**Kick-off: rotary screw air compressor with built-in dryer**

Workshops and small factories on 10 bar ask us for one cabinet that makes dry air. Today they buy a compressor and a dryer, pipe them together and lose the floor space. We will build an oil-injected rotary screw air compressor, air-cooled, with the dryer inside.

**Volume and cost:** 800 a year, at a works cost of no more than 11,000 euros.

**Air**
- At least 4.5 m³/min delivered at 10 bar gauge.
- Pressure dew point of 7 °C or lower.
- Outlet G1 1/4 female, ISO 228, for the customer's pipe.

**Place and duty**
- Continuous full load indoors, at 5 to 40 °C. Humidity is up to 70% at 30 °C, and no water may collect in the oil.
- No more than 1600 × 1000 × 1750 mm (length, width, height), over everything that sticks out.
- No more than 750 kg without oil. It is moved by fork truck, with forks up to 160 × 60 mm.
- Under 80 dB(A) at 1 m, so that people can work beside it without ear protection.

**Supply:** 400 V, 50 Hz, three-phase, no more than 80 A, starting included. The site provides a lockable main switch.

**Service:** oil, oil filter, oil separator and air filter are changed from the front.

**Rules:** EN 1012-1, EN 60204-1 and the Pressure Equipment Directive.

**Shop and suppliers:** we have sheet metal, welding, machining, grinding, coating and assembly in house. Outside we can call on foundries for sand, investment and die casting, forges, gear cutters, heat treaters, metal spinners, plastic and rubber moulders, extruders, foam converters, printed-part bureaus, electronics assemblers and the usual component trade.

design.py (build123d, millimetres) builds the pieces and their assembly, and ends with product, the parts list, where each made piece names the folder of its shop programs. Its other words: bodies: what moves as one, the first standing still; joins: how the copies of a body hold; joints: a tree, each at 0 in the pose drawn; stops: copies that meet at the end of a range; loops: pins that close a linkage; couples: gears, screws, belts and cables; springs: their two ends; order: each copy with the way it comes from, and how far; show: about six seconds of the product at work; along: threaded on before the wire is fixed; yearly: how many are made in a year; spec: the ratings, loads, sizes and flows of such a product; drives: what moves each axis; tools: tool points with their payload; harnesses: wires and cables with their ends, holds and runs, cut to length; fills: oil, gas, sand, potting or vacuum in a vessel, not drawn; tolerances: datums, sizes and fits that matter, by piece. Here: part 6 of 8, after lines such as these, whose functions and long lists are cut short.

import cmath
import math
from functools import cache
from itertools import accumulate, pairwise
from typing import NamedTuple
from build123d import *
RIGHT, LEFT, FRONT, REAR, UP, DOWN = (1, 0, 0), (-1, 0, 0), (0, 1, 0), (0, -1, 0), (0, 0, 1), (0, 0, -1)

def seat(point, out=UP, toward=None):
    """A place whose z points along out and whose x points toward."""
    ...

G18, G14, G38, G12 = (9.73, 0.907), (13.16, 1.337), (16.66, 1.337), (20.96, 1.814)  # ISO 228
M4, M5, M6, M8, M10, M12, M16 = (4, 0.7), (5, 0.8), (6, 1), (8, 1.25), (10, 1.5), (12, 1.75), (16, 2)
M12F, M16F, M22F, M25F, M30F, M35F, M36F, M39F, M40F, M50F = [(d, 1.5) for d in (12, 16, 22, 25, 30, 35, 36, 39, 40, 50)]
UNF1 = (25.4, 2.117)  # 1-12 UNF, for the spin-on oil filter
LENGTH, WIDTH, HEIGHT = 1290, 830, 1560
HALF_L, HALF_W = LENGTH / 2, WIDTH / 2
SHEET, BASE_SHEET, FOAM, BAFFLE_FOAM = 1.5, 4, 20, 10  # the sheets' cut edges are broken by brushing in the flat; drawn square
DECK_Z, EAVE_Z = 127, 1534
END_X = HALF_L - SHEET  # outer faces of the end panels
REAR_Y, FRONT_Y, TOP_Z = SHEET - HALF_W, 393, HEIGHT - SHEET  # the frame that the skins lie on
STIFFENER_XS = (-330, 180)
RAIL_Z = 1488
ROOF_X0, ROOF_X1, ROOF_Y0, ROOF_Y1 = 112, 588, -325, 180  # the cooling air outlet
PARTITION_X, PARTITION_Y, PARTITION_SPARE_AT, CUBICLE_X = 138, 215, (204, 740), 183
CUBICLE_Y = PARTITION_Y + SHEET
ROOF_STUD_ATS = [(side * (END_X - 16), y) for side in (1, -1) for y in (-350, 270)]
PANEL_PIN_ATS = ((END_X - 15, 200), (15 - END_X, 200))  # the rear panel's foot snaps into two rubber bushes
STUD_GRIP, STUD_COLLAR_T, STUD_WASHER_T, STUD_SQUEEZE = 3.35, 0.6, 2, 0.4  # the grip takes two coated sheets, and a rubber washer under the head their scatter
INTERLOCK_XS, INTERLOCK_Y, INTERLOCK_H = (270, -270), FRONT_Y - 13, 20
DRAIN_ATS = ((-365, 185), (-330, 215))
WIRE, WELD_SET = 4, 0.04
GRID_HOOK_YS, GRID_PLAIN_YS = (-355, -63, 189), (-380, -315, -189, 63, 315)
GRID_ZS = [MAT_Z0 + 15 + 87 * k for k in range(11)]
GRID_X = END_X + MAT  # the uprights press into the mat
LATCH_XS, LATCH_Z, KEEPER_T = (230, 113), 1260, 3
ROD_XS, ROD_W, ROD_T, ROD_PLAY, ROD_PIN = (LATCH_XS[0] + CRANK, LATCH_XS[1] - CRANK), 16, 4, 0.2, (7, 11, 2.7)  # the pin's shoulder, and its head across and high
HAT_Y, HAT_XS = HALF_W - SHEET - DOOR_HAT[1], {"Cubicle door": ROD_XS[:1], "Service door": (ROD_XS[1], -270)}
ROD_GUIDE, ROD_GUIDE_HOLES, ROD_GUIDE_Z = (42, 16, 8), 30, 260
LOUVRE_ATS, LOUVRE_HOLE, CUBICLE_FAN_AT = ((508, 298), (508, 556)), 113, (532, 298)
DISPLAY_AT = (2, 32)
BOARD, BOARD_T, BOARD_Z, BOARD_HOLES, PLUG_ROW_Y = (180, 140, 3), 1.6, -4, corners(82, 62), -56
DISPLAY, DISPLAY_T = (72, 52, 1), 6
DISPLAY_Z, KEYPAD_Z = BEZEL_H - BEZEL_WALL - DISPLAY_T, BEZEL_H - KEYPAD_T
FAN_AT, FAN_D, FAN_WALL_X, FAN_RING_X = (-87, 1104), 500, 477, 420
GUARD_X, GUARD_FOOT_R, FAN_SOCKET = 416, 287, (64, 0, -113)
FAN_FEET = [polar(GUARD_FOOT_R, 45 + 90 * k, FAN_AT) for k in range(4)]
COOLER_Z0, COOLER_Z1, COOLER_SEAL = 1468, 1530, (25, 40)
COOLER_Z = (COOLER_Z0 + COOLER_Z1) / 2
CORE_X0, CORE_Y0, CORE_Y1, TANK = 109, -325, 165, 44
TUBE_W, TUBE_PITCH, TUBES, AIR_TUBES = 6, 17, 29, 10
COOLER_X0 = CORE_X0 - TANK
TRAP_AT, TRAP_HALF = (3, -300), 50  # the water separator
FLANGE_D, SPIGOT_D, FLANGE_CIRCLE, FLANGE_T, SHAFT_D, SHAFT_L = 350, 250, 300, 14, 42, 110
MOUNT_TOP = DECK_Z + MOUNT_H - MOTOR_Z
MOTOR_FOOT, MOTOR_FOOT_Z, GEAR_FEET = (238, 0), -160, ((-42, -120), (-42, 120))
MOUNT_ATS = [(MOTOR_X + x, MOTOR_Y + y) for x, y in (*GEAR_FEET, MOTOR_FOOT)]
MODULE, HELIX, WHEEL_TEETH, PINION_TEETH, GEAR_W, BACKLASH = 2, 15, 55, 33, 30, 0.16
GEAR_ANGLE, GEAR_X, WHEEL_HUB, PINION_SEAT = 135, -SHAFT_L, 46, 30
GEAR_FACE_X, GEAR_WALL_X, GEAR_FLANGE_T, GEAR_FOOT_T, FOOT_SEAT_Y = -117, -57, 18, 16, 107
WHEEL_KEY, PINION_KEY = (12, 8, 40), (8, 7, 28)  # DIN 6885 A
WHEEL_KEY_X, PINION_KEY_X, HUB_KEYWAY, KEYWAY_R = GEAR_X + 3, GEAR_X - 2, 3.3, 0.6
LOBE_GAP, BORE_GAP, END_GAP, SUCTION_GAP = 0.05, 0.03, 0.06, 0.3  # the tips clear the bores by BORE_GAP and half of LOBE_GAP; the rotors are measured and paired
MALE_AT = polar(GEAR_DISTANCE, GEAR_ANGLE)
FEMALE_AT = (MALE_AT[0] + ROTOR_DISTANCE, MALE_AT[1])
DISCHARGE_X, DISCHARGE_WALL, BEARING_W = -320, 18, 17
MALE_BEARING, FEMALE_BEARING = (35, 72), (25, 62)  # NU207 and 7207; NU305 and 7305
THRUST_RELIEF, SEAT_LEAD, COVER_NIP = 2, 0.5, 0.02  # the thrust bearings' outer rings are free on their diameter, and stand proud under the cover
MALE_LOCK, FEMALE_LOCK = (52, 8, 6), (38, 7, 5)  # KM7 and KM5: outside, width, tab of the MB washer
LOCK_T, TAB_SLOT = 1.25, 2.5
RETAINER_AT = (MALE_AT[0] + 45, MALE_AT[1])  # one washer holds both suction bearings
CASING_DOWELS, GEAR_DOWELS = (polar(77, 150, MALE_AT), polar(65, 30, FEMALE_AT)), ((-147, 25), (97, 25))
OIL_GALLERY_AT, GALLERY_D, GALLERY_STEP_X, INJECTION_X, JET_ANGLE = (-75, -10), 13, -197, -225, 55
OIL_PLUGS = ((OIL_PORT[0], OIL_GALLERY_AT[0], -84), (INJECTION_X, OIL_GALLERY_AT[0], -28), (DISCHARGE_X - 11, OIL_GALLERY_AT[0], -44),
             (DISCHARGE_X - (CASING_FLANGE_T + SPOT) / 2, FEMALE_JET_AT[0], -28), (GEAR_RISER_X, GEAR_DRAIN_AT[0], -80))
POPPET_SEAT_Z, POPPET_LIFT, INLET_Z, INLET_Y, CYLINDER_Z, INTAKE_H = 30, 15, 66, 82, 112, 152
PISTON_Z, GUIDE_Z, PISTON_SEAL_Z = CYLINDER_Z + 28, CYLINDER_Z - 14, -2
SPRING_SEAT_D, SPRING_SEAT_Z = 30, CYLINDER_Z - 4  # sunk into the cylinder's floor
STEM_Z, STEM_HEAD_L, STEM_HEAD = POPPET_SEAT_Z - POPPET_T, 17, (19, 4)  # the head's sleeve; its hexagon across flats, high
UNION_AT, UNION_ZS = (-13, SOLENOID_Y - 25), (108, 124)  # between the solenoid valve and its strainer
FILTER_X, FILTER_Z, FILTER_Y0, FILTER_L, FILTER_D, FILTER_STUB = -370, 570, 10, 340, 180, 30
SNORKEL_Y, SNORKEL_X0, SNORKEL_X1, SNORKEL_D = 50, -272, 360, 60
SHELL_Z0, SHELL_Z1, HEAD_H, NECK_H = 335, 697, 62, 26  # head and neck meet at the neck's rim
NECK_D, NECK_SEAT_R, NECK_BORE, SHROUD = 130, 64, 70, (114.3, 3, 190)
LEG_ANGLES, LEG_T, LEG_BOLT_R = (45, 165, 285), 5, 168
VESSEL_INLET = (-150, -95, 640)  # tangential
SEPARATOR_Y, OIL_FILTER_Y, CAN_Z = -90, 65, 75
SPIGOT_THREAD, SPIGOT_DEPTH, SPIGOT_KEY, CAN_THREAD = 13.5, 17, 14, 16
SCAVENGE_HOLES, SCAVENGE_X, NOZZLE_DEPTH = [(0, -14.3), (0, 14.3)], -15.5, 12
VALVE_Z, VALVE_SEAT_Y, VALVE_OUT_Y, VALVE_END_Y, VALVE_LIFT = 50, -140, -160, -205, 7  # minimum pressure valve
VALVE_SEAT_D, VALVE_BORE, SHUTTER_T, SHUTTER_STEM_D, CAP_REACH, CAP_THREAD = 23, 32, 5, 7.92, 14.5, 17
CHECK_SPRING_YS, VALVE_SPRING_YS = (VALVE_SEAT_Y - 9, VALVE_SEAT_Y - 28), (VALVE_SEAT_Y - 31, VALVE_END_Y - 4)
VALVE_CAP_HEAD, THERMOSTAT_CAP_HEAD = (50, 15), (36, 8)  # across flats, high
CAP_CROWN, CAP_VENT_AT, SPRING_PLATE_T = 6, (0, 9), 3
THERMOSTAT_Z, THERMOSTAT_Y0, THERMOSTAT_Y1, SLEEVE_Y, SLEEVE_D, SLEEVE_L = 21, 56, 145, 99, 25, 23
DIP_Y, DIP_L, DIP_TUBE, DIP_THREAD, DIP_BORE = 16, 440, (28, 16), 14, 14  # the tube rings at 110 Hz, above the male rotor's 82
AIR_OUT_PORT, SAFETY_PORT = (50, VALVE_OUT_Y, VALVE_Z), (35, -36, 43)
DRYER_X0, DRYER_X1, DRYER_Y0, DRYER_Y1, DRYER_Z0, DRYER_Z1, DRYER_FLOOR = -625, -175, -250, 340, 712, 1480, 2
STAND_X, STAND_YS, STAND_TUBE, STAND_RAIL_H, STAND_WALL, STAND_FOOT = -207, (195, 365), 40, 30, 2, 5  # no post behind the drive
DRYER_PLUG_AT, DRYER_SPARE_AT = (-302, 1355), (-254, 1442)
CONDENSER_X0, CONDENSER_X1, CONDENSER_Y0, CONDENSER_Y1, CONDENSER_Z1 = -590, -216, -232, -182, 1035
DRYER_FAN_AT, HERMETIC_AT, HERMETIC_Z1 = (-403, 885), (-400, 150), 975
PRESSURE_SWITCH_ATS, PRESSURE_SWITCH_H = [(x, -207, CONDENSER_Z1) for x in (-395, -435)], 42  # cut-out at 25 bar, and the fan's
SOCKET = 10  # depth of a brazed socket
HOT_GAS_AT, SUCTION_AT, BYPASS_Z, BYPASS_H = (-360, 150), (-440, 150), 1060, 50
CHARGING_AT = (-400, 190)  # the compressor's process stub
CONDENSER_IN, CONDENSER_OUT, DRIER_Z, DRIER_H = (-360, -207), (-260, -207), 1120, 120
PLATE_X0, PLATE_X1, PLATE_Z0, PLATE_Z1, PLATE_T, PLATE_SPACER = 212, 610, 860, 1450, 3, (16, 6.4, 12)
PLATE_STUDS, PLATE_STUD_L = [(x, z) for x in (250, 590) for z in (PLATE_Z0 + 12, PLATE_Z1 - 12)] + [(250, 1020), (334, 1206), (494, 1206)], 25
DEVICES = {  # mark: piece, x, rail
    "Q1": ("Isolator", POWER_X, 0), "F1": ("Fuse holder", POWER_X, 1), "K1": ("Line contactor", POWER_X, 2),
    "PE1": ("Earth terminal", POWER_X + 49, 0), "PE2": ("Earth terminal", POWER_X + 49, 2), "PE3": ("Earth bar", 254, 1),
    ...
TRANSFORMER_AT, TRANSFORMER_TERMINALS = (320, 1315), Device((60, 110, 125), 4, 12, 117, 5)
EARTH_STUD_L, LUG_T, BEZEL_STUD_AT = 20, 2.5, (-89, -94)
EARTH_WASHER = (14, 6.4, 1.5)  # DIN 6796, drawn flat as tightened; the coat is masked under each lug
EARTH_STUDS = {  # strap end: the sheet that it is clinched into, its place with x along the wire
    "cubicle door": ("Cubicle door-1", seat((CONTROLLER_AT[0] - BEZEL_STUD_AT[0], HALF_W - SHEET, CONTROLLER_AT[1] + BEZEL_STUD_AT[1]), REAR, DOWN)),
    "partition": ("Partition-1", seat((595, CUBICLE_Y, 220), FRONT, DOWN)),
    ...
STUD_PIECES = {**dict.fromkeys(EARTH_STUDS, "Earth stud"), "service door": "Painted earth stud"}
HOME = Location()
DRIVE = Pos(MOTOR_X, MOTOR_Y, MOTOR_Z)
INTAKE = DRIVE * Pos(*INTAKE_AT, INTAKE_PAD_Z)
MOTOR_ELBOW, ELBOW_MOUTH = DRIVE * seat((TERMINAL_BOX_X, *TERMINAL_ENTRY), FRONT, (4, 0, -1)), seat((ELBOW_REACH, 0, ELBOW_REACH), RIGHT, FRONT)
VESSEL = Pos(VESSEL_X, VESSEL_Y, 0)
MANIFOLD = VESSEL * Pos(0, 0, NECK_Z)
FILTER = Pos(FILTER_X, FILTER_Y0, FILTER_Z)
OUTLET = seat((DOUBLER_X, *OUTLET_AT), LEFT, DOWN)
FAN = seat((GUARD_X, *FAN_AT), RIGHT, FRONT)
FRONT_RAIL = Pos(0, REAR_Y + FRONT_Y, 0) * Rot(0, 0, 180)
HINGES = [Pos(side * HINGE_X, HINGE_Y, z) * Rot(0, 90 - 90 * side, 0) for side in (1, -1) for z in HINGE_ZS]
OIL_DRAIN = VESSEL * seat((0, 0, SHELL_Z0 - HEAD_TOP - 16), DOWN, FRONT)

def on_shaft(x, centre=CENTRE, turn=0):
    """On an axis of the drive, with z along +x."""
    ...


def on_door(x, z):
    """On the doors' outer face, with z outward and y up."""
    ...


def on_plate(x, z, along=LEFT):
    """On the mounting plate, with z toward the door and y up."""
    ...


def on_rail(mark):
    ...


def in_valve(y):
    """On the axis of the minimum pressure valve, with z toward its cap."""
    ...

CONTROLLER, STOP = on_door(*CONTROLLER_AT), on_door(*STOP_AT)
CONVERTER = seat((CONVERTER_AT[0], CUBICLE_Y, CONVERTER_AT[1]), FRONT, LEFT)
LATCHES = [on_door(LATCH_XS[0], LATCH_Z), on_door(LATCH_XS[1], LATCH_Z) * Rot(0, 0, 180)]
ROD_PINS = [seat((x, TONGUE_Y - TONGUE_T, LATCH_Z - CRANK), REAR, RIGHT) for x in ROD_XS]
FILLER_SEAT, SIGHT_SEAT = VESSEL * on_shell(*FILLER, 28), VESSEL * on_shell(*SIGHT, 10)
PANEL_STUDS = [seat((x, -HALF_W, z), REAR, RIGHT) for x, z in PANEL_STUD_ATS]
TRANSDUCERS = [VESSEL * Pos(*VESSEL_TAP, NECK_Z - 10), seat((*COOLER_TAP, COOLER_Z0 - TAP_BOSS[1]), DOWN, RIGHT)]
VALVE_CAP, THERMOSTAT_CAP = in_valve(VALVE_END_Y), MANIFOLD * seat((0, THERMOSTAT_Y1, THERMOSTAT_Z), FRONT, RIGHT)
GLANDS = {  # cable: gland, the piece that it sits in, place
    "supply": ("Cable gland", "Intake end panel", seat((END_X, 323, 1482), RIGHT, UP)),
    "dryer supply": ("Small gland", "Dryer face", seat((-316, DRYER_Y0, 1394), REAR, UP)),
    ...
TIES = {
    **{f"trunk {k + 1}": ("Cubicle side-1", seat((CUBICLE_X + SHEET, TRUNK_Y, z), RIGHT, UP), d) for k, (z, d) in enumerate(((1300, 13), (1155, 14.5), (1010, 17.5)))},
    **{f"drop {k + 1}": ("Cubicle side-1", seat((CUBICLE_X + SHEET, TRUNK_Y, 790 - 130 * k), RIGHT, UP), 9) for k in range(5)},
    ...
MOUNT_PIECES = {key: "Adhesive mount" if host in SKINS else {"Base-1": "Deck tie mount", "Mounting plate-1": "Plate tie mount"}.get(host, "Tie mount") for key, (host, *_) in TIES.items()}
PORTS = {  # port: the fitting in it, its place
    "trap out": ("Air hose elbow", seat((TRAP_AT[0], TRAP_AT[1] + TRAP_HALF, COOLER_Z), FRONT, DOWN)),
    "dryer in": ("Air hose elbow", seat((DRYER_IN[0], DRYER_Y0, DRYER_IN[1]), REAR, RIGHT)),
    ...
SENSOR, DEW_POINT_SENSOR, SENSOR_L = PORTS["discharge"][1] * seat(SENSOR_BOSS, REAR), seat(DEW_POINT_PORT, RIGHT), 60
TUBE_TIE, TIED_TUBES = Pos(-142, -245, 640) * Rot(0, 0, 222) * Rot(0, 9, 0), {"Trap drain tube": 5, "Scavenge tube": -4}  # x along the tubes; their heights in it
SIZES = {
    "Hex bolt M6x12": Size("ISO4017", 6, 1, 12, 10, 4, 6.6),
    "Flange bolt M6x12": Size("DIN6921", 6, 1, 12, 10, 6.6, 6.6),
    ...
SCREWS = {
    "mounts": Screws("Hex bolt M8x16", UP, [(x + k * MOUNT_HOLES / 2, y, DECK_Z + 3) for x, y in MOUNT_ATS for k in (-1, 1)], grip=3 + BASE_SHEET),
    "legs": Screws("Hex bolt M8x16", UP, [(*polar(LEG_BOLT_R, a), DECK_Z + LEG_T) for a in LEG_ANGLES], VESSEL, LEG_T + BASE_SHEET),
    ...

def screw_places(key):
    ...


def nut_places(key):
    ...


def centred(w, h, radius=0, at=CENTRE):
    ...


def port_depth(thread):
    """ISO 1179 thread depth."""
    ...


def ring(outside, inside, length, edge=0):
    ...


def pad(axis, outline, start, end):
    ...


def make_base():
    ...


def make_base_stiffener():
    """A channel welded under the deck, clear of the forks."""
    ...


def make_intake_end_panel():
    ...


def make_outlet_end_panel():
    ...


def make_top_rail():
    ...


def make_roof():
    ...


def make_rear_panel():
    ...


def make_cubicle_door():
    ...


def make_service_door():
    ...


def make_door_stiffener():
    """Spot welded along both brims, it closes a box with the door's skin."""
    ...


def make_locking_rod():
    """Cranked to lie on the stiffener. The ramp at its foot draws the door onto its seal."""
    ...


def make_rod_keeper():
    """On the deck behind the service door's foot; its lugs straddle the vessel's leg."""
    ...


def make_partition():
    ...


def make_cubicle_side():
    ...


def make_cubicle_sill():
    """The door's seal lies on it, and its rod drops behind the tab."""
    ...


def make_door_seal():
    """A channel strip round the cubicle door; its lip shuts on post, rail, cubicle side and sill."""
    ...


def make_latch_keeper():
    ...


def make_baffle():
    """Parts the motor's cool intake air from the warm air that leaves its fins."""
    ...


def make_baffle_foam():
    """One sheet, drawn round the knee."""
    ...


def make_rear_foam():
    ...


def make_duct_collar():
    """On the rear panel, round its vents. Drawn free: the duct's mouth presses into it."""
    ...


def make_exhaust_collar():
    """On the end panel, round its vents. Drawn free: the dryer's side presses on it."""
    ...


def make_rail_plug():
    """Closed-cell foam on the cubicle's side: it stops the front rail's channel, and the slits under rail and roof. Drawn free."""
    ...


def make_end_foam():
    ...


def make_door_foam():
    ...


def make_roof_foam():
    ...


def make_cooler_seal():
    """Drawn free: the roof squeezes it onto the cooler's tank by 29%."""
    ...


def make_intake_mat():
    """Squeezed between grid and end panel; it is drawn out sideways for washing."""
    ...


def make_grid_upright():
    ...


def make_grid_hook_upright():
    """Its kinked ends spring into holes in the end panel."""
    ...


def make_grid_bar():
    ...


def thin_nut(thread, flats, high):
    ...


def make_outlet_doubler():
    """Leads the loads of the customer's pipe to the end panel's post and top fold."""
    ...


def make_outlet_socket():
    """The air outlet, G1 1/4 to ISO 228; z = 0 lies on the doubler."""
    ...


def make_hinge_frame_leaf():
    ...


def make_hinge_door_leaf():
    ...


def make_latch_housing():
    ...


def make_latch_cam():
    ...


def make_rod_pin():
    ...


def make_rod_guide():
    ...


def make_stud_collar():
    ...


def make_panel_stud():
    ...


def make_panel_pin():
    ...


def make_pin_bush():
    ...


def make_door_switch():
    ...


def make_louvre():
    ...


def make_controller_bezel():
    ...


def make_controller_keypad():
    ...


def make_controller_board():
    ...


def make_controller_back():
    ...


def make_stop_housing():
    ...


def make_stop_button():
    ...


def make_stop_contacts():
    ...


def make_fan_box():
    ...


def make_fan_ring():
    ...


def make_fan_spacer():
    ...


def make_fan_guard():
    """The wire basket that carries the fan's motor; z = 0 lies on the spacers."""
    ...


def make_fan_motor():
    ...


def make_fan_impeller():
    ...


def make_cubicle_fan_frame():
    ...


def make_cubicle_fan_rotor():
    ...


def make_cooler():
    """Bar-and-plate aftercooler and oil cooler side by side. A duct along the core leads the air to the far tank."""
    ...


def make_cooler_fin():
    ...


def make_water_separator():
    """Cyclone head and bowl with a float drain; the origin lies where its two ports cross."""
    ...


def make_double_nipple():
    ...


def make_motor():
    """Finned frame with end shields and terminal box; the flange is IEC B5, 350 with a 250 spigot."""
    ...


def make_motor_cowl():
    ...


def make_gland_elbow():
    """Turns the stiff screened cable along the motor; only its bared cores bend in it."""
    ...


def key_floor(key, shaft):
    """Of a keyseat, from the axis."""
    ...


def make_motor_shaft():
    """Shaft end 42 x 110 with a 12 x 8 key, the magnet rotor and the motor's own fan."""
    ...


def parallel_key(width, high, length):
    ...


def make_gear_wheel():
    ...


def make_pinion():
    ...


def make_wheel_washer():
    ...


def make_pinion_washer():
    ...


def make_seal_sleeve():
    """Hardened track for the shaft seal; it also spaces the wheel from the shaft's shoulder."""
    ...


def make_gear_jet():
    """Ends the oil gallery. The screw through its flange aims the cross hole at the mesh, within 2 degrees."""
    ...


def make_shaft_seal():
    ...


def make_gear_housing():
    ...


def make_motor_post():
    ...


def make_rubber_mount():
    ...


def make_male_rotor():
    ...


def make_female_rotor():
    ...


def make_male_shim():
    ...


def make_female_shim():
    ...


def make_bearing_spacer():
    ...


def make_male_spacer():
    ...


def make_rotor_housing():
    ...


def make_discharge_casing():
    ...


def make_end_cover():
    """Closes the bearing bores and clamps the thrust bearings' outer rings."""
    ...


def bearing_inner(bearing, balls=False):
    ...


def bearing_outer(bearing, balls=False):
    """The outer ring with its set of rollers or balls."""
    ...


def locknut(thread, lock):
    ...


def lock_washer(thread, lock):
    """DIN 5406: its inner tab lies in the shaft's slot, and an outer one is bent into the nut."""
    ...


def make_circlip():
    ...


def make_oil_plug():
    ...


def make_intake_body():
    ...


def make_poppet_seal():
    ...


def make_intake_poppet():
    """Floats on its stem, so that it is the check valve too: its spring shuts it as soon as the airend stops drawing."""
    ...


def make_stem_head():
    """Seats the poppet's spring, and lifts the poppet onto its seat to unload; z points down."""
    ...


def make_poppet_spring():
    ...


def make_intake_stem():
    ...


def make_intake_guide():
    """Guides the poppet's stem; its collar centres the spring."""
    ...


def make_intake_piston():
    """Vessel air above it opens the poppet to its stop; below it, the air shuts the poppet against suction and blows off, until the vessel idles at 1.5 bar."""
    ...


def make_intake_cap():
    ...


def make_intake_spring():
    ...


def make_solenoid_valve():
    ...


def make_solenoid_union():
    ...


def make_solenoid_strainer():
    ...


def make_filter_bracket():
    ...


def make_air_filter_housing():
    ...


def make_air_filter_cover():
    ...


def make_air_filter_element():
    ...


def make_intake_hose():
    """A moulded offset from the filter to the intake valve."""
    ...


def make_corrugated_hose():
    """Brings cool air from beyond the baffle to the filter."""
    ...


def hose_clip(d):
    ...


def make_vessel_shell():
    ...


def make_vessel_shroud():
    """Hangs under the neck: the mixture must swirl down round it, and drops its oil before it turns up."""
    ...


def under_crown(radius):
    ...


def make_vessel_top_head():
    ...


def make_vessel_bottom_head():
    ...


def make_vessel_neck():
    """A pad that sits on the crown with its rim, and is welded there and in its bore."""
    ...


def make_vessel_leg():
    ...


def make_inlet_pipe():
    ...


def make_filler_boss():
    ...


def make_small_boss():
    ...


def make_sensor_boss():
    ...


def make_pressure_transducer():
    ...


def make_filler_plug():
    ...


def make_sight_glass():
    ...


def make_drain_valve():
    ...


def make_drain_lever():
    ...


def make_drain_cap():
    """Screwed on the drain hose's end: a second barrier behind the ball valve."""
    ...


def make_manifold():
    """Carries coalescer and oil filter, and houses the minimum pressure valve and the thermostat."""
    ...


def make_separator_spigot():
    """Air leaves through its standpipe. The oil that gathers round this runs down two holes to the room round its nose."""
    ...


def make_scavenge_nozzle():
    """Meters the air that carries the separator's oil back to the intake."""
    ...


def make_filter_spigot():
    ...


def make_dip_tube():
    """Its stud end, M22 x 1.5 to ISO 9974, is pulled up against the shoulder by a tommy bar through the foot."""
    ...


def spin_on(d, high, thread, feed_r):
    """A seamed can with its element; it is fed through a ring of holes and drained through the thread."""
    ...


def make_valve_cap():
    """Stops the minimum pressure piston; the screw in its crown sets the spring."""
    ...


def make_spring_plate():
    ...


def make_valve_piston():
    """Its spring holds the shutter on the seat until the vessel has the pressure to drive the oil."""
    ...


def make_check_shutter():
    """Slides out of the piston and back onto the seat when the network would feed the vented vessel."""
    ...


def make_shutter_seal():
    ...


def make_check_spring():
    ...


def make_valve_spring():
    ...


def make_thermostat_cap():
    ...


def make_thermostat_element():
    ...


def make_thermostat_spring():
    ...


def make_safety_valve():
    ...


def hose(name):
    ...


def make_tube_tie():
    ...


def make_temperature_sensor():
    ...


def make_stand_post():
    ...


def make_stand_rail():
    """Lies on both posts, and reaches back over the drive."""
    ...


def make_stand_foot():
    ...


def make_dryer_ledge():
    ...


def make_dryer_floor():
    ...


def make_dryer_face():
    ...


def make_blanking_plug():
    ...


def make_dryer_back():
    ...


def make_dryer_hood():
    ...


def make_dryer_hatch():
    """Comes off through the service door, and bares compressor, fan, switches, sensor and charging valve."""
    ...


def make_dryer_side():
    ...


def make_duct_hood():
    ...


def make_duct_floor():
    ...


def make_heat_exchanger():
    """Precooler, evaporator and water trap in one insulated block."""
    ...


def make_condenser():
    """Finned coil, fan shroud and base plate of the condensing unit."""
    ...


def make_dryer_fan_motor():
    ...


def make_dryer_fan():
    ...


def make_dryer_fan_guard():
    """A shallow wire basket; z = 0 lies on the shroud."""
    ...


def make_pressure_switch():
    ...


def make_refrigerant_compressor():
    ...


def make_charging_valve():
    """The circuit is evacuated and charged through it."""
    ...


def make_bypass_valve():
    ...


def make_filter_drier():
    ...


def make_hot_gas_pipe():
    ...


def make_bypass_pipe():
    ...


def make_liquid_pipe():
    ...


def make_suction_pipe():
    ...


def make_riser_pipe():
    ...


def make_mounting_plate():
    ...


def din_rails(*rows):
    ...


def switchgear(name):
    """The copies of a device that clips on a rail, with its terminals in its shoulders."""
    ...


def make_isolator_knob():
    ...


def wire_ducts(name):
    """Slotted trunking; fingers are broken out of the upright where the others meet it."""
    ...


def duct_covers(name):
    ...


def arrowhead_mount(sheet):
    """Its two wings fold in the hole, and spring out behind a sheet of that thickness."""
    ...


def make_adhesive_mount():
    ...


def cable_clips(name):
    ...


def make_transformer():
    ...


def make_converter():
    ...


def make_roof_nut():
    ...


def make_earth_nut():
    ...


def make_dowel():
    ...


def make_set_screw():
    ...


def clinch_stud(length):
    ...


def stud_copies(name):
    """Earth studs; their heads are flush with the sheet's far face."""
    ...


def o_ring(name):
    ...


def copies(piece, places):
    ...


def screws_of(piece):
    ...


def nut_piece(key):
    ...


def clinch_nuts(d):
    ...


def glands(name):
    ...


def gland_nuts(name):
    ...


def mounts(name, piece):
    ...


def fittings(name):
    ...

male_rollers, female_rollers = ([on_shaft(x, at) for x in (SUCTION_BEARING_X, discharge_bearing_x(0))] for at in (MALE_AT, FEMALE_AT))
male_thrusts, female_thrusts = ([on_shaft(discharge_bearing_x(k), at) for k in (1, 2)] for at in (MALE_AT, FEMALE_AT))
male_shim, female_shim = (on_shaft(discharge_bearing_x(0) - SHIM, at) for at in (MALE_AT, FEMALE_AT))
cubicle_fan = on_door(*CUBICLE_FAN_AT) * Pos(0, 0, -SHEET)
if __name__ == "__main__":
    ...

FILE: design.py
    intake_clips = [INTAKE * seat((0, INLET_Y - 12, INLET_Z), FRONT, RIGHT), FILTER * seat((0, 12 - FILTER_STUB, 0), FRONT, LEFT)]
    assembly = Compound(children=[
        HOME * make_base(),  # Base-1
        *copies(make_base_stiffener(), [Pos(x, 0, DECK_Z - BASE_SHEET) for x in STIFFENER_XS]),  # Base stiffener
        HOME * make_intake_end_panel(),  # Intake end panel-1
        HOME * make_outlet_end_panel(),  # Outlet end panel-1
        *copies(make_top_rail(), [HOME, FRONT_RAIL]),  # Top rail
        HOME * make_roof(),  # Roof-1
        *copies(clinch_stud(12), [seat((*at, HEIGHT), DOWN) for at in ROOF_STUD_ATS]),  # Roof stud
        *copies(make_roof_nut(), [seat((*at, TOP_Z - SHEET), DOWN) for at in ROOF_STUD_ATS]),  # Roof nut
        HOME * make_rear_panel(),  # Rear panel-1
        *copies(make_panel_pin(), [seat((x, -HALF_W, z), FRONT) for x, z in PANEL_PIN_ATS]),  # Panel pin
        *copies(make_pin_bush(), [seat((x, REAR_Y, z), FRONT) for x, z in PANEL_PIN_ATS]),  # Pin bush
        *copies(make_stud_collar(), PANEL_STUDS),  # Stud collar
        *copies(ring(11, 6.1, STUD_WASHER_T), [place * Pos(0, 0, STUD_COLLAR_T) for place in PANEL_STUDS]),  # Stud washer
        *copies(make_panel_stud(), PANEL_STUDS),  # Panel stud
        HOME * make_cubicle_door(),  # Cubicle door-1
        HOME * make_service_door(),  # Service door-1
        HOME * make_partition(),  # Partition-1
        HOME * make_cubicle_side(),  # Cubicle side-1
        HOME * make_cubicle_sill(),  # Cubicle sill-1
        HOME * make_door_seal(),  # Door seal-1
        Pos(CUBICLE_X, FRONT_Y, LATCH_Z) * make_latch_keeper(),  # Latch keeper-1
        HOME * make_baffle(),  # Baffle-1
        HOME * make_baffle_foam(),  # Baffle foam-1
        HOME * make_rear_foam(),  # Rear foam-1
        HOME * make_duct_collar(),  # Duct collar-1
        HOME * make_exhaust_collar(),  # Exhaust collar-1
        HOME * make_rail_plug(),  # Rail plug-1
        HOME * make_end_foam(),  # End foam-1
        HOME * make_door_foam(),  # Door foam-1
        HOME * make_roof_foam(),  # Roof foam-1
        *copies(make_cooler_seal(), [Pos(0, ROOF_Y0 - COOLER_SEAL[0], 0), Pos(0, ROOF_Y1, 0)]),  # Cooler seal
        HOME * make_intake_mat(),  # Intake mat-1
        *copies(make_grid_upright(), [Pos(0, y, 0) for y in GRID_PLAIN_YS]),  # Grid upright
        *copies(make_grid_hook_upright(), [Pos(0, y, 0) for y in GRID_HOOK_YS]),  # Grid hook upright
        *copies(make_grid_bar(), [Pos(GRID_X + WIRE - WELD_SET, 0, z) for z in GRID_ZS]),  # Grid bar
        *glands("Cable gland"),  # Cable gland
        *gland_nuts("Cable gland"),  # Cable gland nut
        *glands("Motor gland"),  # Motor gland
        *gland_nuts("Motor gland"),  # Motor gland nut
        *glands("Valve gland"),  # Valve gland
        *gland_nuts("Valve gland"),  # Valve gland nut
        *glands("Sensor gland"),  # Sensor gland
        *gland_nuts("Sensor gland"),  # Sensor gland nut
        *glands("Small gland"),  # Small gland
        *gland_nuts("Small gland"),  # Small gland nut
        HOME * make_outlet_doubler(),  # Outlet doubler-1
        OUTLET * make_outlet_socket(),  # Outlet socket-1
        *copies(thin_nut(G14, 19, 20), [seat((-END_X, *at), LEFT, UP) for at in DRAIN_ATS]),  # Drain socket
        *copies(make_hinge_frame_leaf(), HINGES),  # Hinge frame leaf
        *copies(make_hinge_door_leaf(), HINGES),  # Hinge door leaf
        *copies(make_latch_housing(), LATCHES),  # Latch housing
        *copies(thin_nut(M22F, 27, 5), [place * seat((0, 0, -SHEET), DOWN) for place in LATCHES]),  # Latch nut
        *copies(make_latch_cam(), LATCHES),  # Latch cam
        *copies(make_door_stiffener(), [Pos(x, 0, 0) for x in HAT_XS["Cubicle door"]]),  # Door stiffener
        *copies(make_door_stiffener(), [Pos(x, 0, 0) for x in HAT_XS["Service door"]]),  # Blue door stiffener
        *copies(make_locking_rod(), [Pos(x, 0, 0) for x in ROD_XS]),  # Locking rod
        *copies(make_rod_pin(), ROD_PINS),  # Rod pin
        *copies(make_rod_guide(), [seat((x, HAT_Y, ROD_GUIDE_Z), REAR, RIGHT) for x in ROD_XS]),  # Rod guide
        HOME * make_rod_keeper(),  # Rod keeper-1
        *copies(make_door_switch(), [Pos(x, INTERLOCK_Y, RAIL_Z) for x in INTERLOCK_XS]),  # Door switch
        *copies(pad("z", centred(66, 13, 3), -13, 0), [on_door(x, RAIL_Z - 8) * Pos(0, 0, -SHEET) for x in INTERLOCK_XS]),  # Door magnet
        *copies(make_louvre(), [on_door(*at) for at in LOUVRE_ATS]),  # Louvre
        cubicle_fan * make_cubicle_fan_frame(),  # Cubicle fan frame-1
        cubicle_fan * make_cubicle_fan_rotor(),  # Cubicle fan rotor-1
        CONTROLLER * make_controller_bezel(),  # Controller bezel-1
        CONTROLLER * Pos(0, 0, KEYPAD_Z) * make_controller_keypad(),  # Controller keypad-1
        CONTROLLER * Pos(*DISPLAY_AT, DISPLAY_Z) * pad("z", centred(*DISPLAY), 0, DISPLAY_T),  # Controller display-1
        CONTROLLER * seat((0, 0, BOARD_Z), DOWN, LEFT) * make_controller_board(),  # Controller board-1
        CONTROLLER * make_controller_back(),  # Controller back-1
        STOP * ring(85, 22.5, 1),  # Stop plate-1
        STOP * make_stop_housing(),  # Stop housing-1
        STOP * make_stop_button(),  # Stop button-1
        STOP * make_stop_contacts(),  # Stop contacts-1
        HOME * make_fan_box(),  # Fan box-1
        seat((FAN_RING_X, *FAN_AT), RIGHT, FRONT) * make_fan_ring(),  # Fan ring-1
        *copies(make_fan_spacer(), [seat((GUARD_X, *at), RIGHT) for at in FAN_FEET]),  # Fan spacer
        FAN * make_fan_guard(),  # Fan guard-1
        FAN * make_fan_motor(),  # Fan motor-1
        FAN * make_fan_impeller(),  # Fan impeller-1
        HOME * make_cooler(),  # Cooler-1
        *copies(make_cooler_fin(), [Pos(CORE_X0 + TUBE_W + k * TUBE_PITCH, CORE_Y0, COOLER_Z0) for k in range(TUBES - 1)]),  # Cooler fin
        Pos(*TRAP_AT, COOLER_Z) * make_water_separator(),  # Water separator-1
        seat((COOLER_X0, TRAP_AT[1], COOLER_Z), LEFT) * make_double_nipple(),  # Double nipple-1
        DRIVE * make_motor(),  # Motor-1
        DRIVE * make_motor_cowl(),  # Motor cowl-1
        MOTOR_ELBOW * make_gland_elbow(),  # Gland elbow-1
        on_shaft(0, turn=GEAR_ANGLE) * make_motor_shaft(),  # Motor shaft-1
        DRIVE * Pos(*MOTOR_FOOT, MOUNT_TOP) * make_motor_post(),  # Motor post-1
        *copies(make_rubber_mount(), [Pos(*at, DECK_Z) for at in MOUNT_ATS]),  # Rubber mount
        DRIVE * make_gear_housing(),  # Gear housing-1
        on_shaft(GEAR_WALL_X) * make_shaft_seal(),  # Shaft seal-1
        on_shaft(GEAR_X + WHEEL_HUB) * make_seal_sleeve(),  # Seal sleeve-1

        on_shaft(WHEEL_KEY_X, turn=GEAR_ANGLE) * Pos(key_floor(WHEEL_KEY, SHAFT_D), 0, 0) * parallel_key(*WHEEL_KEY),  # Wheel key-1
        on_shaft(GEAR_X, turn=GEAR_ANGLE) * make_gear_wheel(),  # Gear wheel-1
        on_shaft(GEAR_X - 5) * make_wheel_washer(),  # Wheel washer-1
        on_shaft(PINION_KEY_X, MALE_AT) * Pos(key_floor(PINION_KEY, PINION_SEAT), 0, 0) * parallel_key(*PINION_KEY),  # Pinion key-1
        on_shaft(GEAR_X, MALE_AT) * make_pinion(),  # Pinion-1
        on_shaft(GEAR_X + GEAR_W, MALE_AT) * make_pinion_washer(),  # Pinion washer-1
        DRIVE * make_rotor_housing(),  # Rotor housing-1
        on_shaft(DISCHARGE_X + END_GAP, MALE_AT) * make_male_rotor(),  # Male rotor-1
        on_shaft(DISCHARGE_X + END_GAP, FEMALE_AT) * make_female_rotor(),  # Female rotor-1
        DRIVE * make_discharge_casing(),  # Discharge casing-1
        DRIVE * make_end_cover(),  # End cover-1
        *copies(bearing_inner(MALE_BEARING), male_rollers),  # Male roller inner
        *copies(bearing_outer(MALE_BEARING), male_rollers),  # Male roller outer
        *copies(bearing_inner(FEMALE_BEARING), female_rollers),  # Female roller inner
        *copies(bearing_outer(FEMALE_BEARING), female_rollers),  # Female roller outer
        *copies(bearing_inner(MALE_BEARING, balls=True), male_thrusts),  # Male thrust inner
        *copies(bearing_outer(MALE_BEARING, balls=True), male_thrusts),  # Male thrust outer
        *copies(bearing_inner(FEMALE_BEARING, balls=True), female_thrusts),  # Female thrust inner
        *copies(bearing_outer(FEMALE_BEARING, balls=True), female_thrusts),  # Female thrust outer
        male_shim * make_male_shim(),  # Male shim-1
        female_shim * make_female_shim(),  # Female shim-1
        male_shim * Pos(0, 0, -COVER_NIP) * make_male_spacer(),  # Male spacer-1
        female_shim * Pos(0, 0, -COVER_NIP) * make_bearing_spacer(),  # Bearing spacer-1
        male_thrusts[1] * Rot(180, 0, 0) * lock_washer(M35F, MALE_LOCK),  # Male lock washer-1
        female_thrusts[1] * Rot(180, 0, 0) * lock_washer(M25F, FEMALE_LOCK),  # Female lock washer-1
        male_thrusts[1] * seat((0, 0, -LOCK_T), DOWN, RIGHT) * locknut(M35F, MALE_LOCK),  # Male locknut-1
        female_thrusts[1] * seat((0, 0, -LOCK_T), DOWN, RIGHT) * locknut(M25F, FEMALE_LOCK),  # Female locknut-1
        on_shaft(GEAR_FACE_X, FEMALE_AT) * make_circlip(),  # Circlip-1
        on_shaft(GEAR_FACE_X, RETAINER_AT) * ring(25, 6.4, 1.5),  # Bearing retainer-1
        *copies(make_dowel(), [on_shaft(DISCHARGE_X - 12, at) for at in CASING_DOWELS] + [on_shaft(GEAR_FACE_X - 12, at) for at in GEAR_DOWELS]),  # Dowel
        on_shaft(GEAR_FACE_X, OIL_GALLERY_AT, JET_ANGLE - 90) * make_gear_jet(),  # Gear jet-1
        *copies(make_oil_plug(), [DRIVE * seat(at, DOWN) for at in OIL_PLUGS]),  # Oil plug
        INTAKE * make_intake_body(),  # Intake body-1
        INTAKE * Pos(0, 0, SPRING_SEAT_Z) * make_intake_guide(),  # Intake guide-1
        INTAKE * Pos(0, 0, POPPET_SEAT_Z) * make_intake_poppet(),  # Intake poppet-1
        INTAKE * Pos(0, 0, POPPET_SEAT_Z) * make_poppet_seal(),  # Poppet seal-1
        INTAKE * Pos(0, 0, STEM_Z) * make_intake_stem(),  # Intake stem-1
        INTAKE * seat((0, 0, STEM_Z - STEM_HEAD_L), DOWN, RIGHT) * make_stem_head(),  # Stem head-1
        INTAKE * Pos(0, 0, STEM_Z - STEM_HEAD_L) * make_poppet_spring(),  # Poppet spring-1
        INTAKE * Pos(0, 0, SPRING_SEAT_Z) * make_intake_spring(),  # Intake spring-1
        INTAKE * Pos(0, 0, PISTON_Z) * make_intake_piston(),  # Intake piston-1
        INTAKE * Pos(0, 0, INTAKE_H) * make_intake_cap(),  # Intake cap-1
        INTAKE * make_solenoid_valve(),  # Solenoid valve-1
        INTAKE * Pos(UNION_AT) * make_solenoid_union(),  # Solenoid union-1
        INTAKE * make_solenoid_strainer(),  # Solenoid strainer-1
        HOME * make_filter_bracket(),  # Filter bracket-1
        FILTER * make_air_filter_housing(),  # Air filter housing-1
        FILTER * make_air_filter_element(),  # Air filter element-1
        FILTER * make_air_filter_cover(),  # Air filter cover-1
        HOME * make_intake_hose(),  # Intake hose-1
        *copies(hose_clip(76), intake_clips),  # Large hose clip
        seat((SNORKEL_X0, SNORKEL_Y, FILTER_Z), RIGHT) * make_corrugated_hose(),  # Corrugated hose-1
        seat((SNORKEL_X0 + 12, SNORKEL_Y, FILTER_Z), RIGHT, DOWN) * hose_clip(SNORKEL_D - 6),  # Small hose clip-1
        VESSEL * make_vessel_shell(),  # Vessel shell-1
        VESSEL * Pos(0, 0, SHELL_Z1) * make_vessel_top_head(),  # Vessel top head-1
        VESSEL * seat((0, 0, SHELL_Z1 + under_crown(SHROUD[0] / 2)), DOWN) * make_vessel_shroud(),  # Vessel shroud-1
        VESSEL * seat((0, 0, SHELL_Z0), DOWN) * make_vessel_bottom_head(),  # Vessel bottom head-1
        MANIFOLD * Pos(0, 0, -NECK_H) * make_vessel_neck(),  # Vessel neck-1
        *copies(make_vessel_leg(), [VESSEL * Rot(0, 0, angle) for angle in LEG_ANGLES]),  # Vessel leg
        VESSEL * seat(VESSEL_INLET, LEFT) * make_inlet_pipe(),  # Inlet pipe-1
        FILLER_SEAT * make_filler_boss(),  # Filler boss-1
        *copies(make_small_boss(), [SIGHT_SEAT, OIL_DRAIN]),  # Small boss
        FILLER_SEAT * make_filler_plug(),  # Filler plug-1
        SIGHT_SEAT * make_sight_glass(),  # Sight glass-1
        OIL_DRAIN * make_drain_valve(),  # Drain valve-1
        OIL_DRAIN * make_drain_lever(),  # Drain lever-1
        PORTS["oil drain end"][1] * make_drain_cap(),  # Drain cap-1
        TRANSDUCERS[0] * make_sensor_boss(),  # Sensor boss-1
        *copies(make_pressure_transducer(), TRANSDUCERS),  # Pressure transducer
        *o_ring("Neck O-ring"),  # Neck O-ring
        *o_ring("Intake flange O-ring"),  # Intake flange O-ring
        *o_ring("Intake piston O-ring"),  # Intake piston O-ring
        *o_ring("Intake cap O-ring"),  # Intake cap O-ring
        *o_ring("Valve piston O-ring"),  # Valve piston O-ring
        *o_ring("Valve cap O-ring"),  # Valve cap O-ring
        *o_ring("Thermostat cap O-ring"),  # Thermostat cap O-ring
        *o_ring("Sleeve O-ring"),  # Sleeve O-ring
        *o_ring("Solenoid O-ring"),  # Solenoid O-ring
        MANIFOLD * make_manifold(),  # Manifold-1
        MANIFOLD * seat((0, DIP_Y, 0), DOWN) * make_dip_tube(),  # Dip tube-1
        PORTS["scavenge from"][1] * Pos(0, 0, -NOZZLE_DEPTH) * make_scavenge_nozzle(),  # Scavenge nozzle-1
        MANIFOLD * Pos(0, SEPARATOR_Y, CAN_Z - SPIGOT_DEPTH) * make_separator_spigot(),  # Separator spigot-1
        MANIFOLD * Pos(0, OIL_FILTER_Y, CAN_Z - SPIGOT_DEPTH) * make_filter_spigot(),  # Filter spigot-1
        MANIFOLD * Pos(0, SEPARATOR_Y, CAN_Z) * spin_on(136, 302, M39F, 39),  # Oil separator-1
        MANIFOLD * Pos(0, OIL_FILTER_Y, CAN_Z) * spin_on(93, 210, UNF1, 25),  # Oil filter-1
        in_valve(VALVE_SEAT_Y) * make_check_shutter(),  # Check shutter-1
        in_valve(VALVE_SEAT_Y) * make_shutter_seal(),  # Shutter seal-1
        in_valve(CHECK_SPRING_YS[0]) * make_check_spring(),  # Check spring-1
        in_valve(VALVE_SEAT_Y - SHUTTER_T) * make_valve_piston(),  # Valve piston-1
        in_valve(VALVE_SPRING_YS[0]) * make_valve_spring(),  # Valve spring-1
        in_valve(VALVE_SPRING_YS[1]) * make_spring_plate(),  # Spring plate-1
        in_valve(VALVE_SPRING_YS[1] - SPRING_PLATE_T - 16) * make_set_screw(),  # Adjusting screw-1
        VALVE_CAP * Pos(0, 0, VALVE_CAP_HEAD[1]) * thin_nut(M6, 10, 3.2),  # Adjusting nut-1
        VALVE_CAP * make_valve_cap(),  # Valve cap-1
        MANIFOLD * seat((0, THERMOSTAT_Y0, THERMOSTAT_Z), FRONT) * make_thermostat_spring(),  # Thermostat spring-1
        MANIFOLD * seat((0, SLEEVE_Y, THERMOSTAT_Z), FRONT) * make_thermostat_element(),  # Thermostat element-1
        THERMOSTAT_CAP * make_thermostat_cap(),  # Thermostat cap-1
        MANIFOLD * seat(SAFETY_PORT, RIGHT, FRONT) * make_safety_valve(),  # Safety valve-1
        *fittings("Air hose elbow"),  # Air hose elbow
        *fittings("Air hose long elbow"),  # Air hose long elbow
        *fittings("Air hose end"),  # Air hose end
        *fittings("Oil hose elbow"),  # Oil hose elbow
        *fittings("Injection elbow"),  # Injection elbow
        *fittings("Discharge bend"),  # Discharge bend
        *fittings("Discharge elbow"),  # Discharge elbow
        *fittings("Pilot fitting"),  # Pilot fitting
        *fittings("Black pilot fitting"),  # Black pilot fitting
        *fittings("Red pilot fitting"),  # Red pilot fitting
        *fittings("Non-return fitting"),  # Non-return fitting
        *fittings("Drain fitting"),  # Drain fitting
        *fittings("Drain elbow"),  # Drain elbow
        *fittings("Oil drain elbow"),  # Oil drain elbow
        *fittings("Oil drain end"),  # Oil drain end
        HOME * hose("Discharge hose"),  # Discharge hose-1
        HOME * hose("Aftercooler hose"),  # Aftercooler hose-1
        HOME * hose("Dryer hose"),  # Dryer hose-1
        HOME * hose("Outlet hose"),  # Outlet hose-1
        HOME * hose("Cool oil hose"),  # Cool oil hose-1
        HOME * hose("Hot oil hose"),  # Hot oil hose-1
        HOME * hose("Injection hose"),  # Injection hose-1
        HOME * hose("Control tube"),  # Control tube-1
        HOME * hose("Scavenge tube"),  # Scavenge tube-1
        HOME * hose("Trap drain tube"),  # Trap drain tube-1
        HOME * hose("Dryer drain tube"),  # Dryer drain tube-1
        HOME * hose("Oil drain hose"),  # Oil drain hose-1
        TUBE_TIE * make_tube_tie(),  # Tube tie-1
        *copies(make_temperature_sensor(), [SENSOR, DEW_POINT_SENSOR]),  # Temperature sensor
        *copies(make_stand_foot(), [Pos(STAND_X, y, DECK_Z) for y in STAND_YS]),  # Stand foot
        *copies(make_stand_post(), [Pos(STAND_X, y, DECK_Z + STAND_FOOT) for y in STAND_YS]),  # Stand post
        HOME * make_stand_rail(),  # Stand rail-1
        HOME * make_dryer_ledge(),  # Dryer ledge-1
        HOME * make_dryer_floor(),  # Dryer floor-1
        HOME * make_dryer_face(),  # Dryer face-1
        seat((DRYER_PLUG_AT[0], DRYER_Y0, DRYER_PLUG_AT[1]), REAR) * make_blanking_plug(),  # Blanking plug-1
        HOME * make_dryer_back(),  # Dryer back-1
        HOME * make_dryer_hood(),  # Dryer hood-1
        HOME * make_dryer_side(),  # Dryer side-1
        HOME * make_dryer_hatch(),  # Dryer hatch-1
        HOME * make_duct_hood(),  # Duct hood-1
        HOME * make_duct_floor(),  # Duct floor-1
        HOME * make_heat_exchanger(),  # Heat exchanger-1
        HOME * make_condenser(),  # Condenser-1
        HOME * make_dryer_fan_motor(),  # Dryer fan motor-1
        seat((DRYER_FAN_AT[0], CONDENSER_Y1 + 70, DRYER_FAN_AT[1]), REAR) * make_dryer_fan(),  # Dryer fan-1
        seat((DRYER_FAN_AT[0], CONDENSER_Y1 + 60, DRYER_FAN_AT[1]), FRONT) * make_dryer_fan_guard(),  # Dryer fan guard-1
        *copies(make_pressure_switch(), [Pos(at) for at in PRESSURE_SWITCH_ATS]),  # Pressure switch
        HOME * make_refrigerant_compressor(),  # Refrigerant compressor-1
        Pos(*CHARGING_AT, HERMETIC_Z1) * make_charging_valve(),  # Charging valve-1
        *copies(make_riser_pipe(), [Pos(*HOT_GAS_AT, HERMETIC_Z1 - SOCKET), Pos(*CONDENSER_OUT, CONDENSER_Z1 - SOCKET)]),  # Riser pipe
        Pos(*HOT_GAS_AT, BYPASS_Z) * make_bypass_valve(),  # Bypass valve-1
        Pos(*CONDENSER_OUT, DRIER_Z) * make_filter_drier(),  # Filter drier-1
        HOME * make_hot_gas_pipe(),  # Hot gas pipe-1
        HOME * make_bypass_pipe(),  # Bypass pipe-1
        HOME * make_liquid_pipe(),  # Liquid pipe-1
        HOME * make_suction_pipe(),  # Suction pipe-1
        HOME * make_mounting_plate(),  # Mounting plate-1
        *copies(clinch_stud(PLATE_STUD_L), [seat((x, PARTITION_Y, z), FRONT) for x, z in PLATE_STUDS]),  # Plate stud
        *copies(ring(*PLATE_SPACER), [seat((x, CUBICLE_Y, z), FRONT) for x, z in PLATE_STUDS]),  # Plate spacer
        *copies(make_roof_nut(), [on_plate(*at) for at in PLATE_STUDS]),  # Plate nut
        *din_rails(0),  # Short DIN rail
        *din_rails(1, 2),  # DIN rail
        *switchgear("Isolator"),  # Isolator
        *switchgear("Fuse holder"),  # Fuse holder
        *switchgear("Line contactor"),  # Line contactor
        *switchgear("Earth terminal"),  # Earth terminal
        *switchgear("Earth bar"),  # Earth bar
        *switchgear("Fan breaker"),  # Fan breaker
        *switchgear("Primary breaker"),  # Primary breaker
        *switchgear("Control breaker"),  # Control breaker
        *switchgear("Secondary breaker"),  # Secondary breaker
        *switchgear("Small contactor"),  # Small contactor
        *switchgear("Safety relay"),  # Safety relay
        *switchgear("Power supply"),  # Power supply
        *switchgear("Terminal block 2"),  # Terminal block 2
        *switchgear("Terminal block 3"),  # Terminal block 3
        *switchgear("Terminal block 4"),  # Terminal block 4
        *switchgear("Terminal block 5"),  # Terminal block 5
        *switchgear("End stop"),  # End stop
        on_rail("Q1") * make_isolator_knob(),  # Isolator knob-1
        on_plate(*TRANSFORMER_AT) * make_transformer(),  # Transformer-1
        *wire_ducts("Wire duct"),  # Wire duct
        *duct_covers("Wire duct"),  # Wire duct cover
        *wire_ducts("Upright duct"),  # Upright duct
        *duct_covers("Upright duct"),  # Upright duct cover
        CONVERTER * make_converter(),  # Converter-1
        *mounts("Tie mount", arrowhead_mount(SHEET)),  # Tie mount
        *mounts("Plate tie mount", arrowhead_mount(PLATE_T)),  # Plate tie mount
        *mounts("Deck tie mount", arrowhead_mount(BASE_SHEET)),  # Deck tie mount
        *mounts("Adhesive mount", make_adhesive_mount()),  # Adhesive mount
        *cable_clips("Cable clip"),  # Cable clip
        *cable_clips("Sensor clip"),  # Sensor clip
        *stud_copies("Earth stud"),  # Earth stud
        *stud_copies("Painted earth stud"),  # Painted earth stud
        *copies(ring(*EARTH_WASHER), [place * Pos(0, 0, LUG_T) for _, place in EARTH_STUDS.values()]),  # Earth washer
        *copies(make_earth_nut(), [place * Pos(0, 0, LUG_T + EARTH_WASHER[2]) for _, place in EARTH_STUDS.values()]),  # Earth nut
        *copies(ring(30, 17, 3), [place * Pos(0, 0, -3) for place in screw_places("motor")]),  # Washer M16
        *screws_of("Hex bolt M6x12"),  # Hex bolt M6x12
        *screws_of("Flange bolt M6x12"),  # Flange bolt M6x12
        *screws_of("Hex bolt M8x16"),  # Hex bolt M8x16
        *screws_of("Hex bolt M10x20"),  # Hex bolt M10x20
        *screws_of("Hex bolt M10x30"),  # Hex bolt M10x30
        *screws_of("Hex bolt M16x40"),  # Hex bolt M16x40
        *screws_of("Cap screw M5x20"),  # Cap screw M5x20
        *screws_of("Cap screw M5x50"),  # Cap screw M5x50
        *screws_of("Cap screw M6x16"),  # Cap screw M6x16
        *screws_of("Cap screw M8x25"),  # Cap screw M8x25
        *screws_of("Cap screw M10x25"),  # Cap screw M10x25
        *screws_of("Cap screw M10x35"),  # Cap screw M10x35
        *screws_of("Panel screw M4x8"),  # Panel screw M4x8
        *screws_of("Panel screw M6x12"),  # Panel screw M6x12
        *screws_of("Panel screw M8x16"),  # Panel screw M8x16
        *screws_of("Hinge screw M5x12"),  # Hinge screw M5x12
        *screws_of("Tapping screw 4.8x13"),  # Tapping screw 4.8x13
        *screws_of("Tapping screw 3.5x13"),  # Tapping screw 3.5x13
        *clinch_nuts(8),  # Clinch nut M8
        *clinch_nuts(6),  # Clinch nut M6
        *clinch_nuts(5),  # Clinch nut M5
    ])


# ======== The product


def numbers(piece, count):
    return [f"{piece}-{k + 1}" for k in range(count)]


def fastener_names(key, piece_of):
    """The copies of one group of SCREWS, which are numbered in the table's order."""
    keys = list(SCREWS)
    before = sum(len(SCREWS[other].points) for other in keys[:keys.index(key)] if piece_of(other) == piece_of(key))
    return numbers(piece_of(key), before + len(SCREWS[key].points))[before:]


def copy_name(pieces, key):
    """Copies are numbered in the order of their table; pieces gives each row's piece."""
    return f"{pieces[key]}-{[other for other in pieces if pieces[other] == pieces[key]].index(key) + 1}"


def fitting_name(key):
    return copy_name({other: row[0] for other, row in PORTS.items()}, key)


def gland_name(key):
    return copy_name({other: row[0] for other, row in GLANDS.items()}, key)


def device_name(mark):
    return copy_name({other: row[0] for other, row in DEVICES.items()}, mark)


def mount_name(key):
    return copy_name(MOUNT_PIECES, key)


def stud_name(key):
    return copy_name(STUD_PIECES, key)


def point_of(place, local=(0, 0, 0)):
    return list((place * Pos(*local)).position)


def way_of(place, local=UP):
    return list((place * Pos(*local)).position - place.position)


def made(material, finish, *names, **more):
    return {name: {"folder": name.lower().replace(" ", "_"), "material": material, "finish": finish, **more} for name in names}


def bought(what, material, finish, grams, *threads, **more):
    return {"bought": what, "material": material, "finish": finish, "grams": grams, **({"threads": list(threads)} if threads else {}), **more}


def thread(is_male, size, start, way, length):
    return {"male": is_male, "d": size[0], "pitch": size[1], "from": list(start), "to": list(Vector(start) + Vector(way) * length)}


def male(size, length, start=(0, 0, 0), way=DOWN):
    return thread(True, size, start, way, length)


def female(size, length=None, start=(0, 0, 0), way=DOWN):
    return thread(False, size, start, way, length or port_depth(size))


def tapped_for(key, skip):
    """The threads that a group of screws finds in a bought unit, behind skip of sheet."""
    group, size = SCREWS[key], SIZES[SCREWS[key].piece]
    return [female((size.d, size.pitch), size.length - skip + 1, Vector(p) - Vector(group.out) * skip, -Vector(group.out)) for p in group.points]


def put(names, way=None, travel=60, **more):
    step = {"put": [names] if isinstance(names, str) else names, **more}
    return {**step, "from": list(way), "travel": travel} if way else step


def group(name, *steps):
    return {"group": name, "steps": list(steps)}


def fasten(*keys):
    return [put(fastener_names(key, lambda k: SCREWS[k].piece), way_of(screw_places(key)[0]), SIZES[SCREWS[key].piece].length + 2) for key in keys]


def lead_in(key, ways, names=None, clear=2):
    """Screws, or their washers, that come round a corner: each has a second move of its own."""
    out = list(Vector(way_of(screw_places(key)[0])) * (SIZES[SCREWS[key].piece].length + clear))
    return [put(name, path=[out, list(way)]) for name, way in zip(names or copies_in(fasten(key)), ways)]


def outward(key):
    """For each screw of a group on the drive, the way away from the motor's axis."""
    return [(0, y, z) for _, y, z in SCREWS[key].points]


def fit_glands(sheet):
    """The glands of one wall, each with its nut."""
    return [step for key, (_, host, place) in GLANDS.items() if host == sheet
            for step in (put(gland_name(key), way_of(place), 20), put(gland_name(key).replace("-", " nut-"), way_of(place, DOWN), 45))]


def fit_mounts(sheet):
    return [put(mount_name(key), way_of(place), 12) for key, (host, place, _) in TIES.items() if host == sheet]


def earth_studs(*keys):
    washers, nuts = (dict(zip(EARTH_STUDS, numbers(piece, len(EARTH_STUDS)))) for piece in ("Earth washer", "Earth nut"))
    return [put(name, way_of(EARTH_STUDS[key][1], side), EARTH_STUD_L + 2) for key in keys for name, side in ((stud_name(key), DOWN), (washers[key], UP), (nuts[key], UP))]


def clinch(sheet):
    """A sheet, and then the nuts that are pressed into it."""
    return [put(sheet), *[put(fastener_names(key, nut_piece), way_of(nut_places(key)[0]), 6) for key in CLINCHED[sheet]]]


def screw_in(*keys, travel=20):
    return [put(fitting_name(key), way_of(PORTS[key][1]), travel) for key in keys]


def lay(*names):
    return [put(f"{name}-1", in_place="threaded") for name in names]


def locking_rod(k, end):
    return [put(f"Locking rod-{k}", REAR, 30), put(f"Rod pin-{k}", REAR, 15), put(f"Rod guide-{k}", REAR, 15), *fasten(f"{end} rod guide")]


def both_rings(bearing, k=1):
    return [f"{bearing} inner-{k}", f"{bearing} outer-{k}"]


def copies_in(steps):
    return [name for step in steps for name in (copies_in(step["steps"]) if "group" in step else step["put"]) if not name.startswith("@")]


BLUE, GREY, BLACK, IRON, SLATE, WHITE = "#2f86c8 paint", "#b9bdc9 paint", "#2b2d2c paint", "#5d6368 paint", "#33383d paint", "#e6e6e2 paint"
ZINC, DARK_FOAM, BLACK_PLASTIC = "zinc steel", "#3a3836 foam", "black plastic"
PUSH_IN = {"Black pilot fitting": BLACK, "Red pilot fitting": "red paint", **dict.fromkeys(("Pilot fitting", "Non-return fitting", "Drain fitting", "Drain elbow"), "nickel")}
MOTOR = "three-phase permanent-magnet motor 37 kW 400 V 3000 rpm IE4 for converter duty, frame IEC 160 L, B5 flange 350, shaft 42 x 110, with thermistors"
MAIN_FAN = "axial fan 500 with basket guard, motor 400 V 800 W 1400 rpm"
SMALL_FAN = "axial fan 120 x 38, motor 24 V 10 W"
COOLER = "bar-and-plate oil cooler and aftercooler, 40 kW, 16 bar"
CONDENSING_UNIT = "condensing unit R134a 230 V 700 W with fan motor and pressure switches"
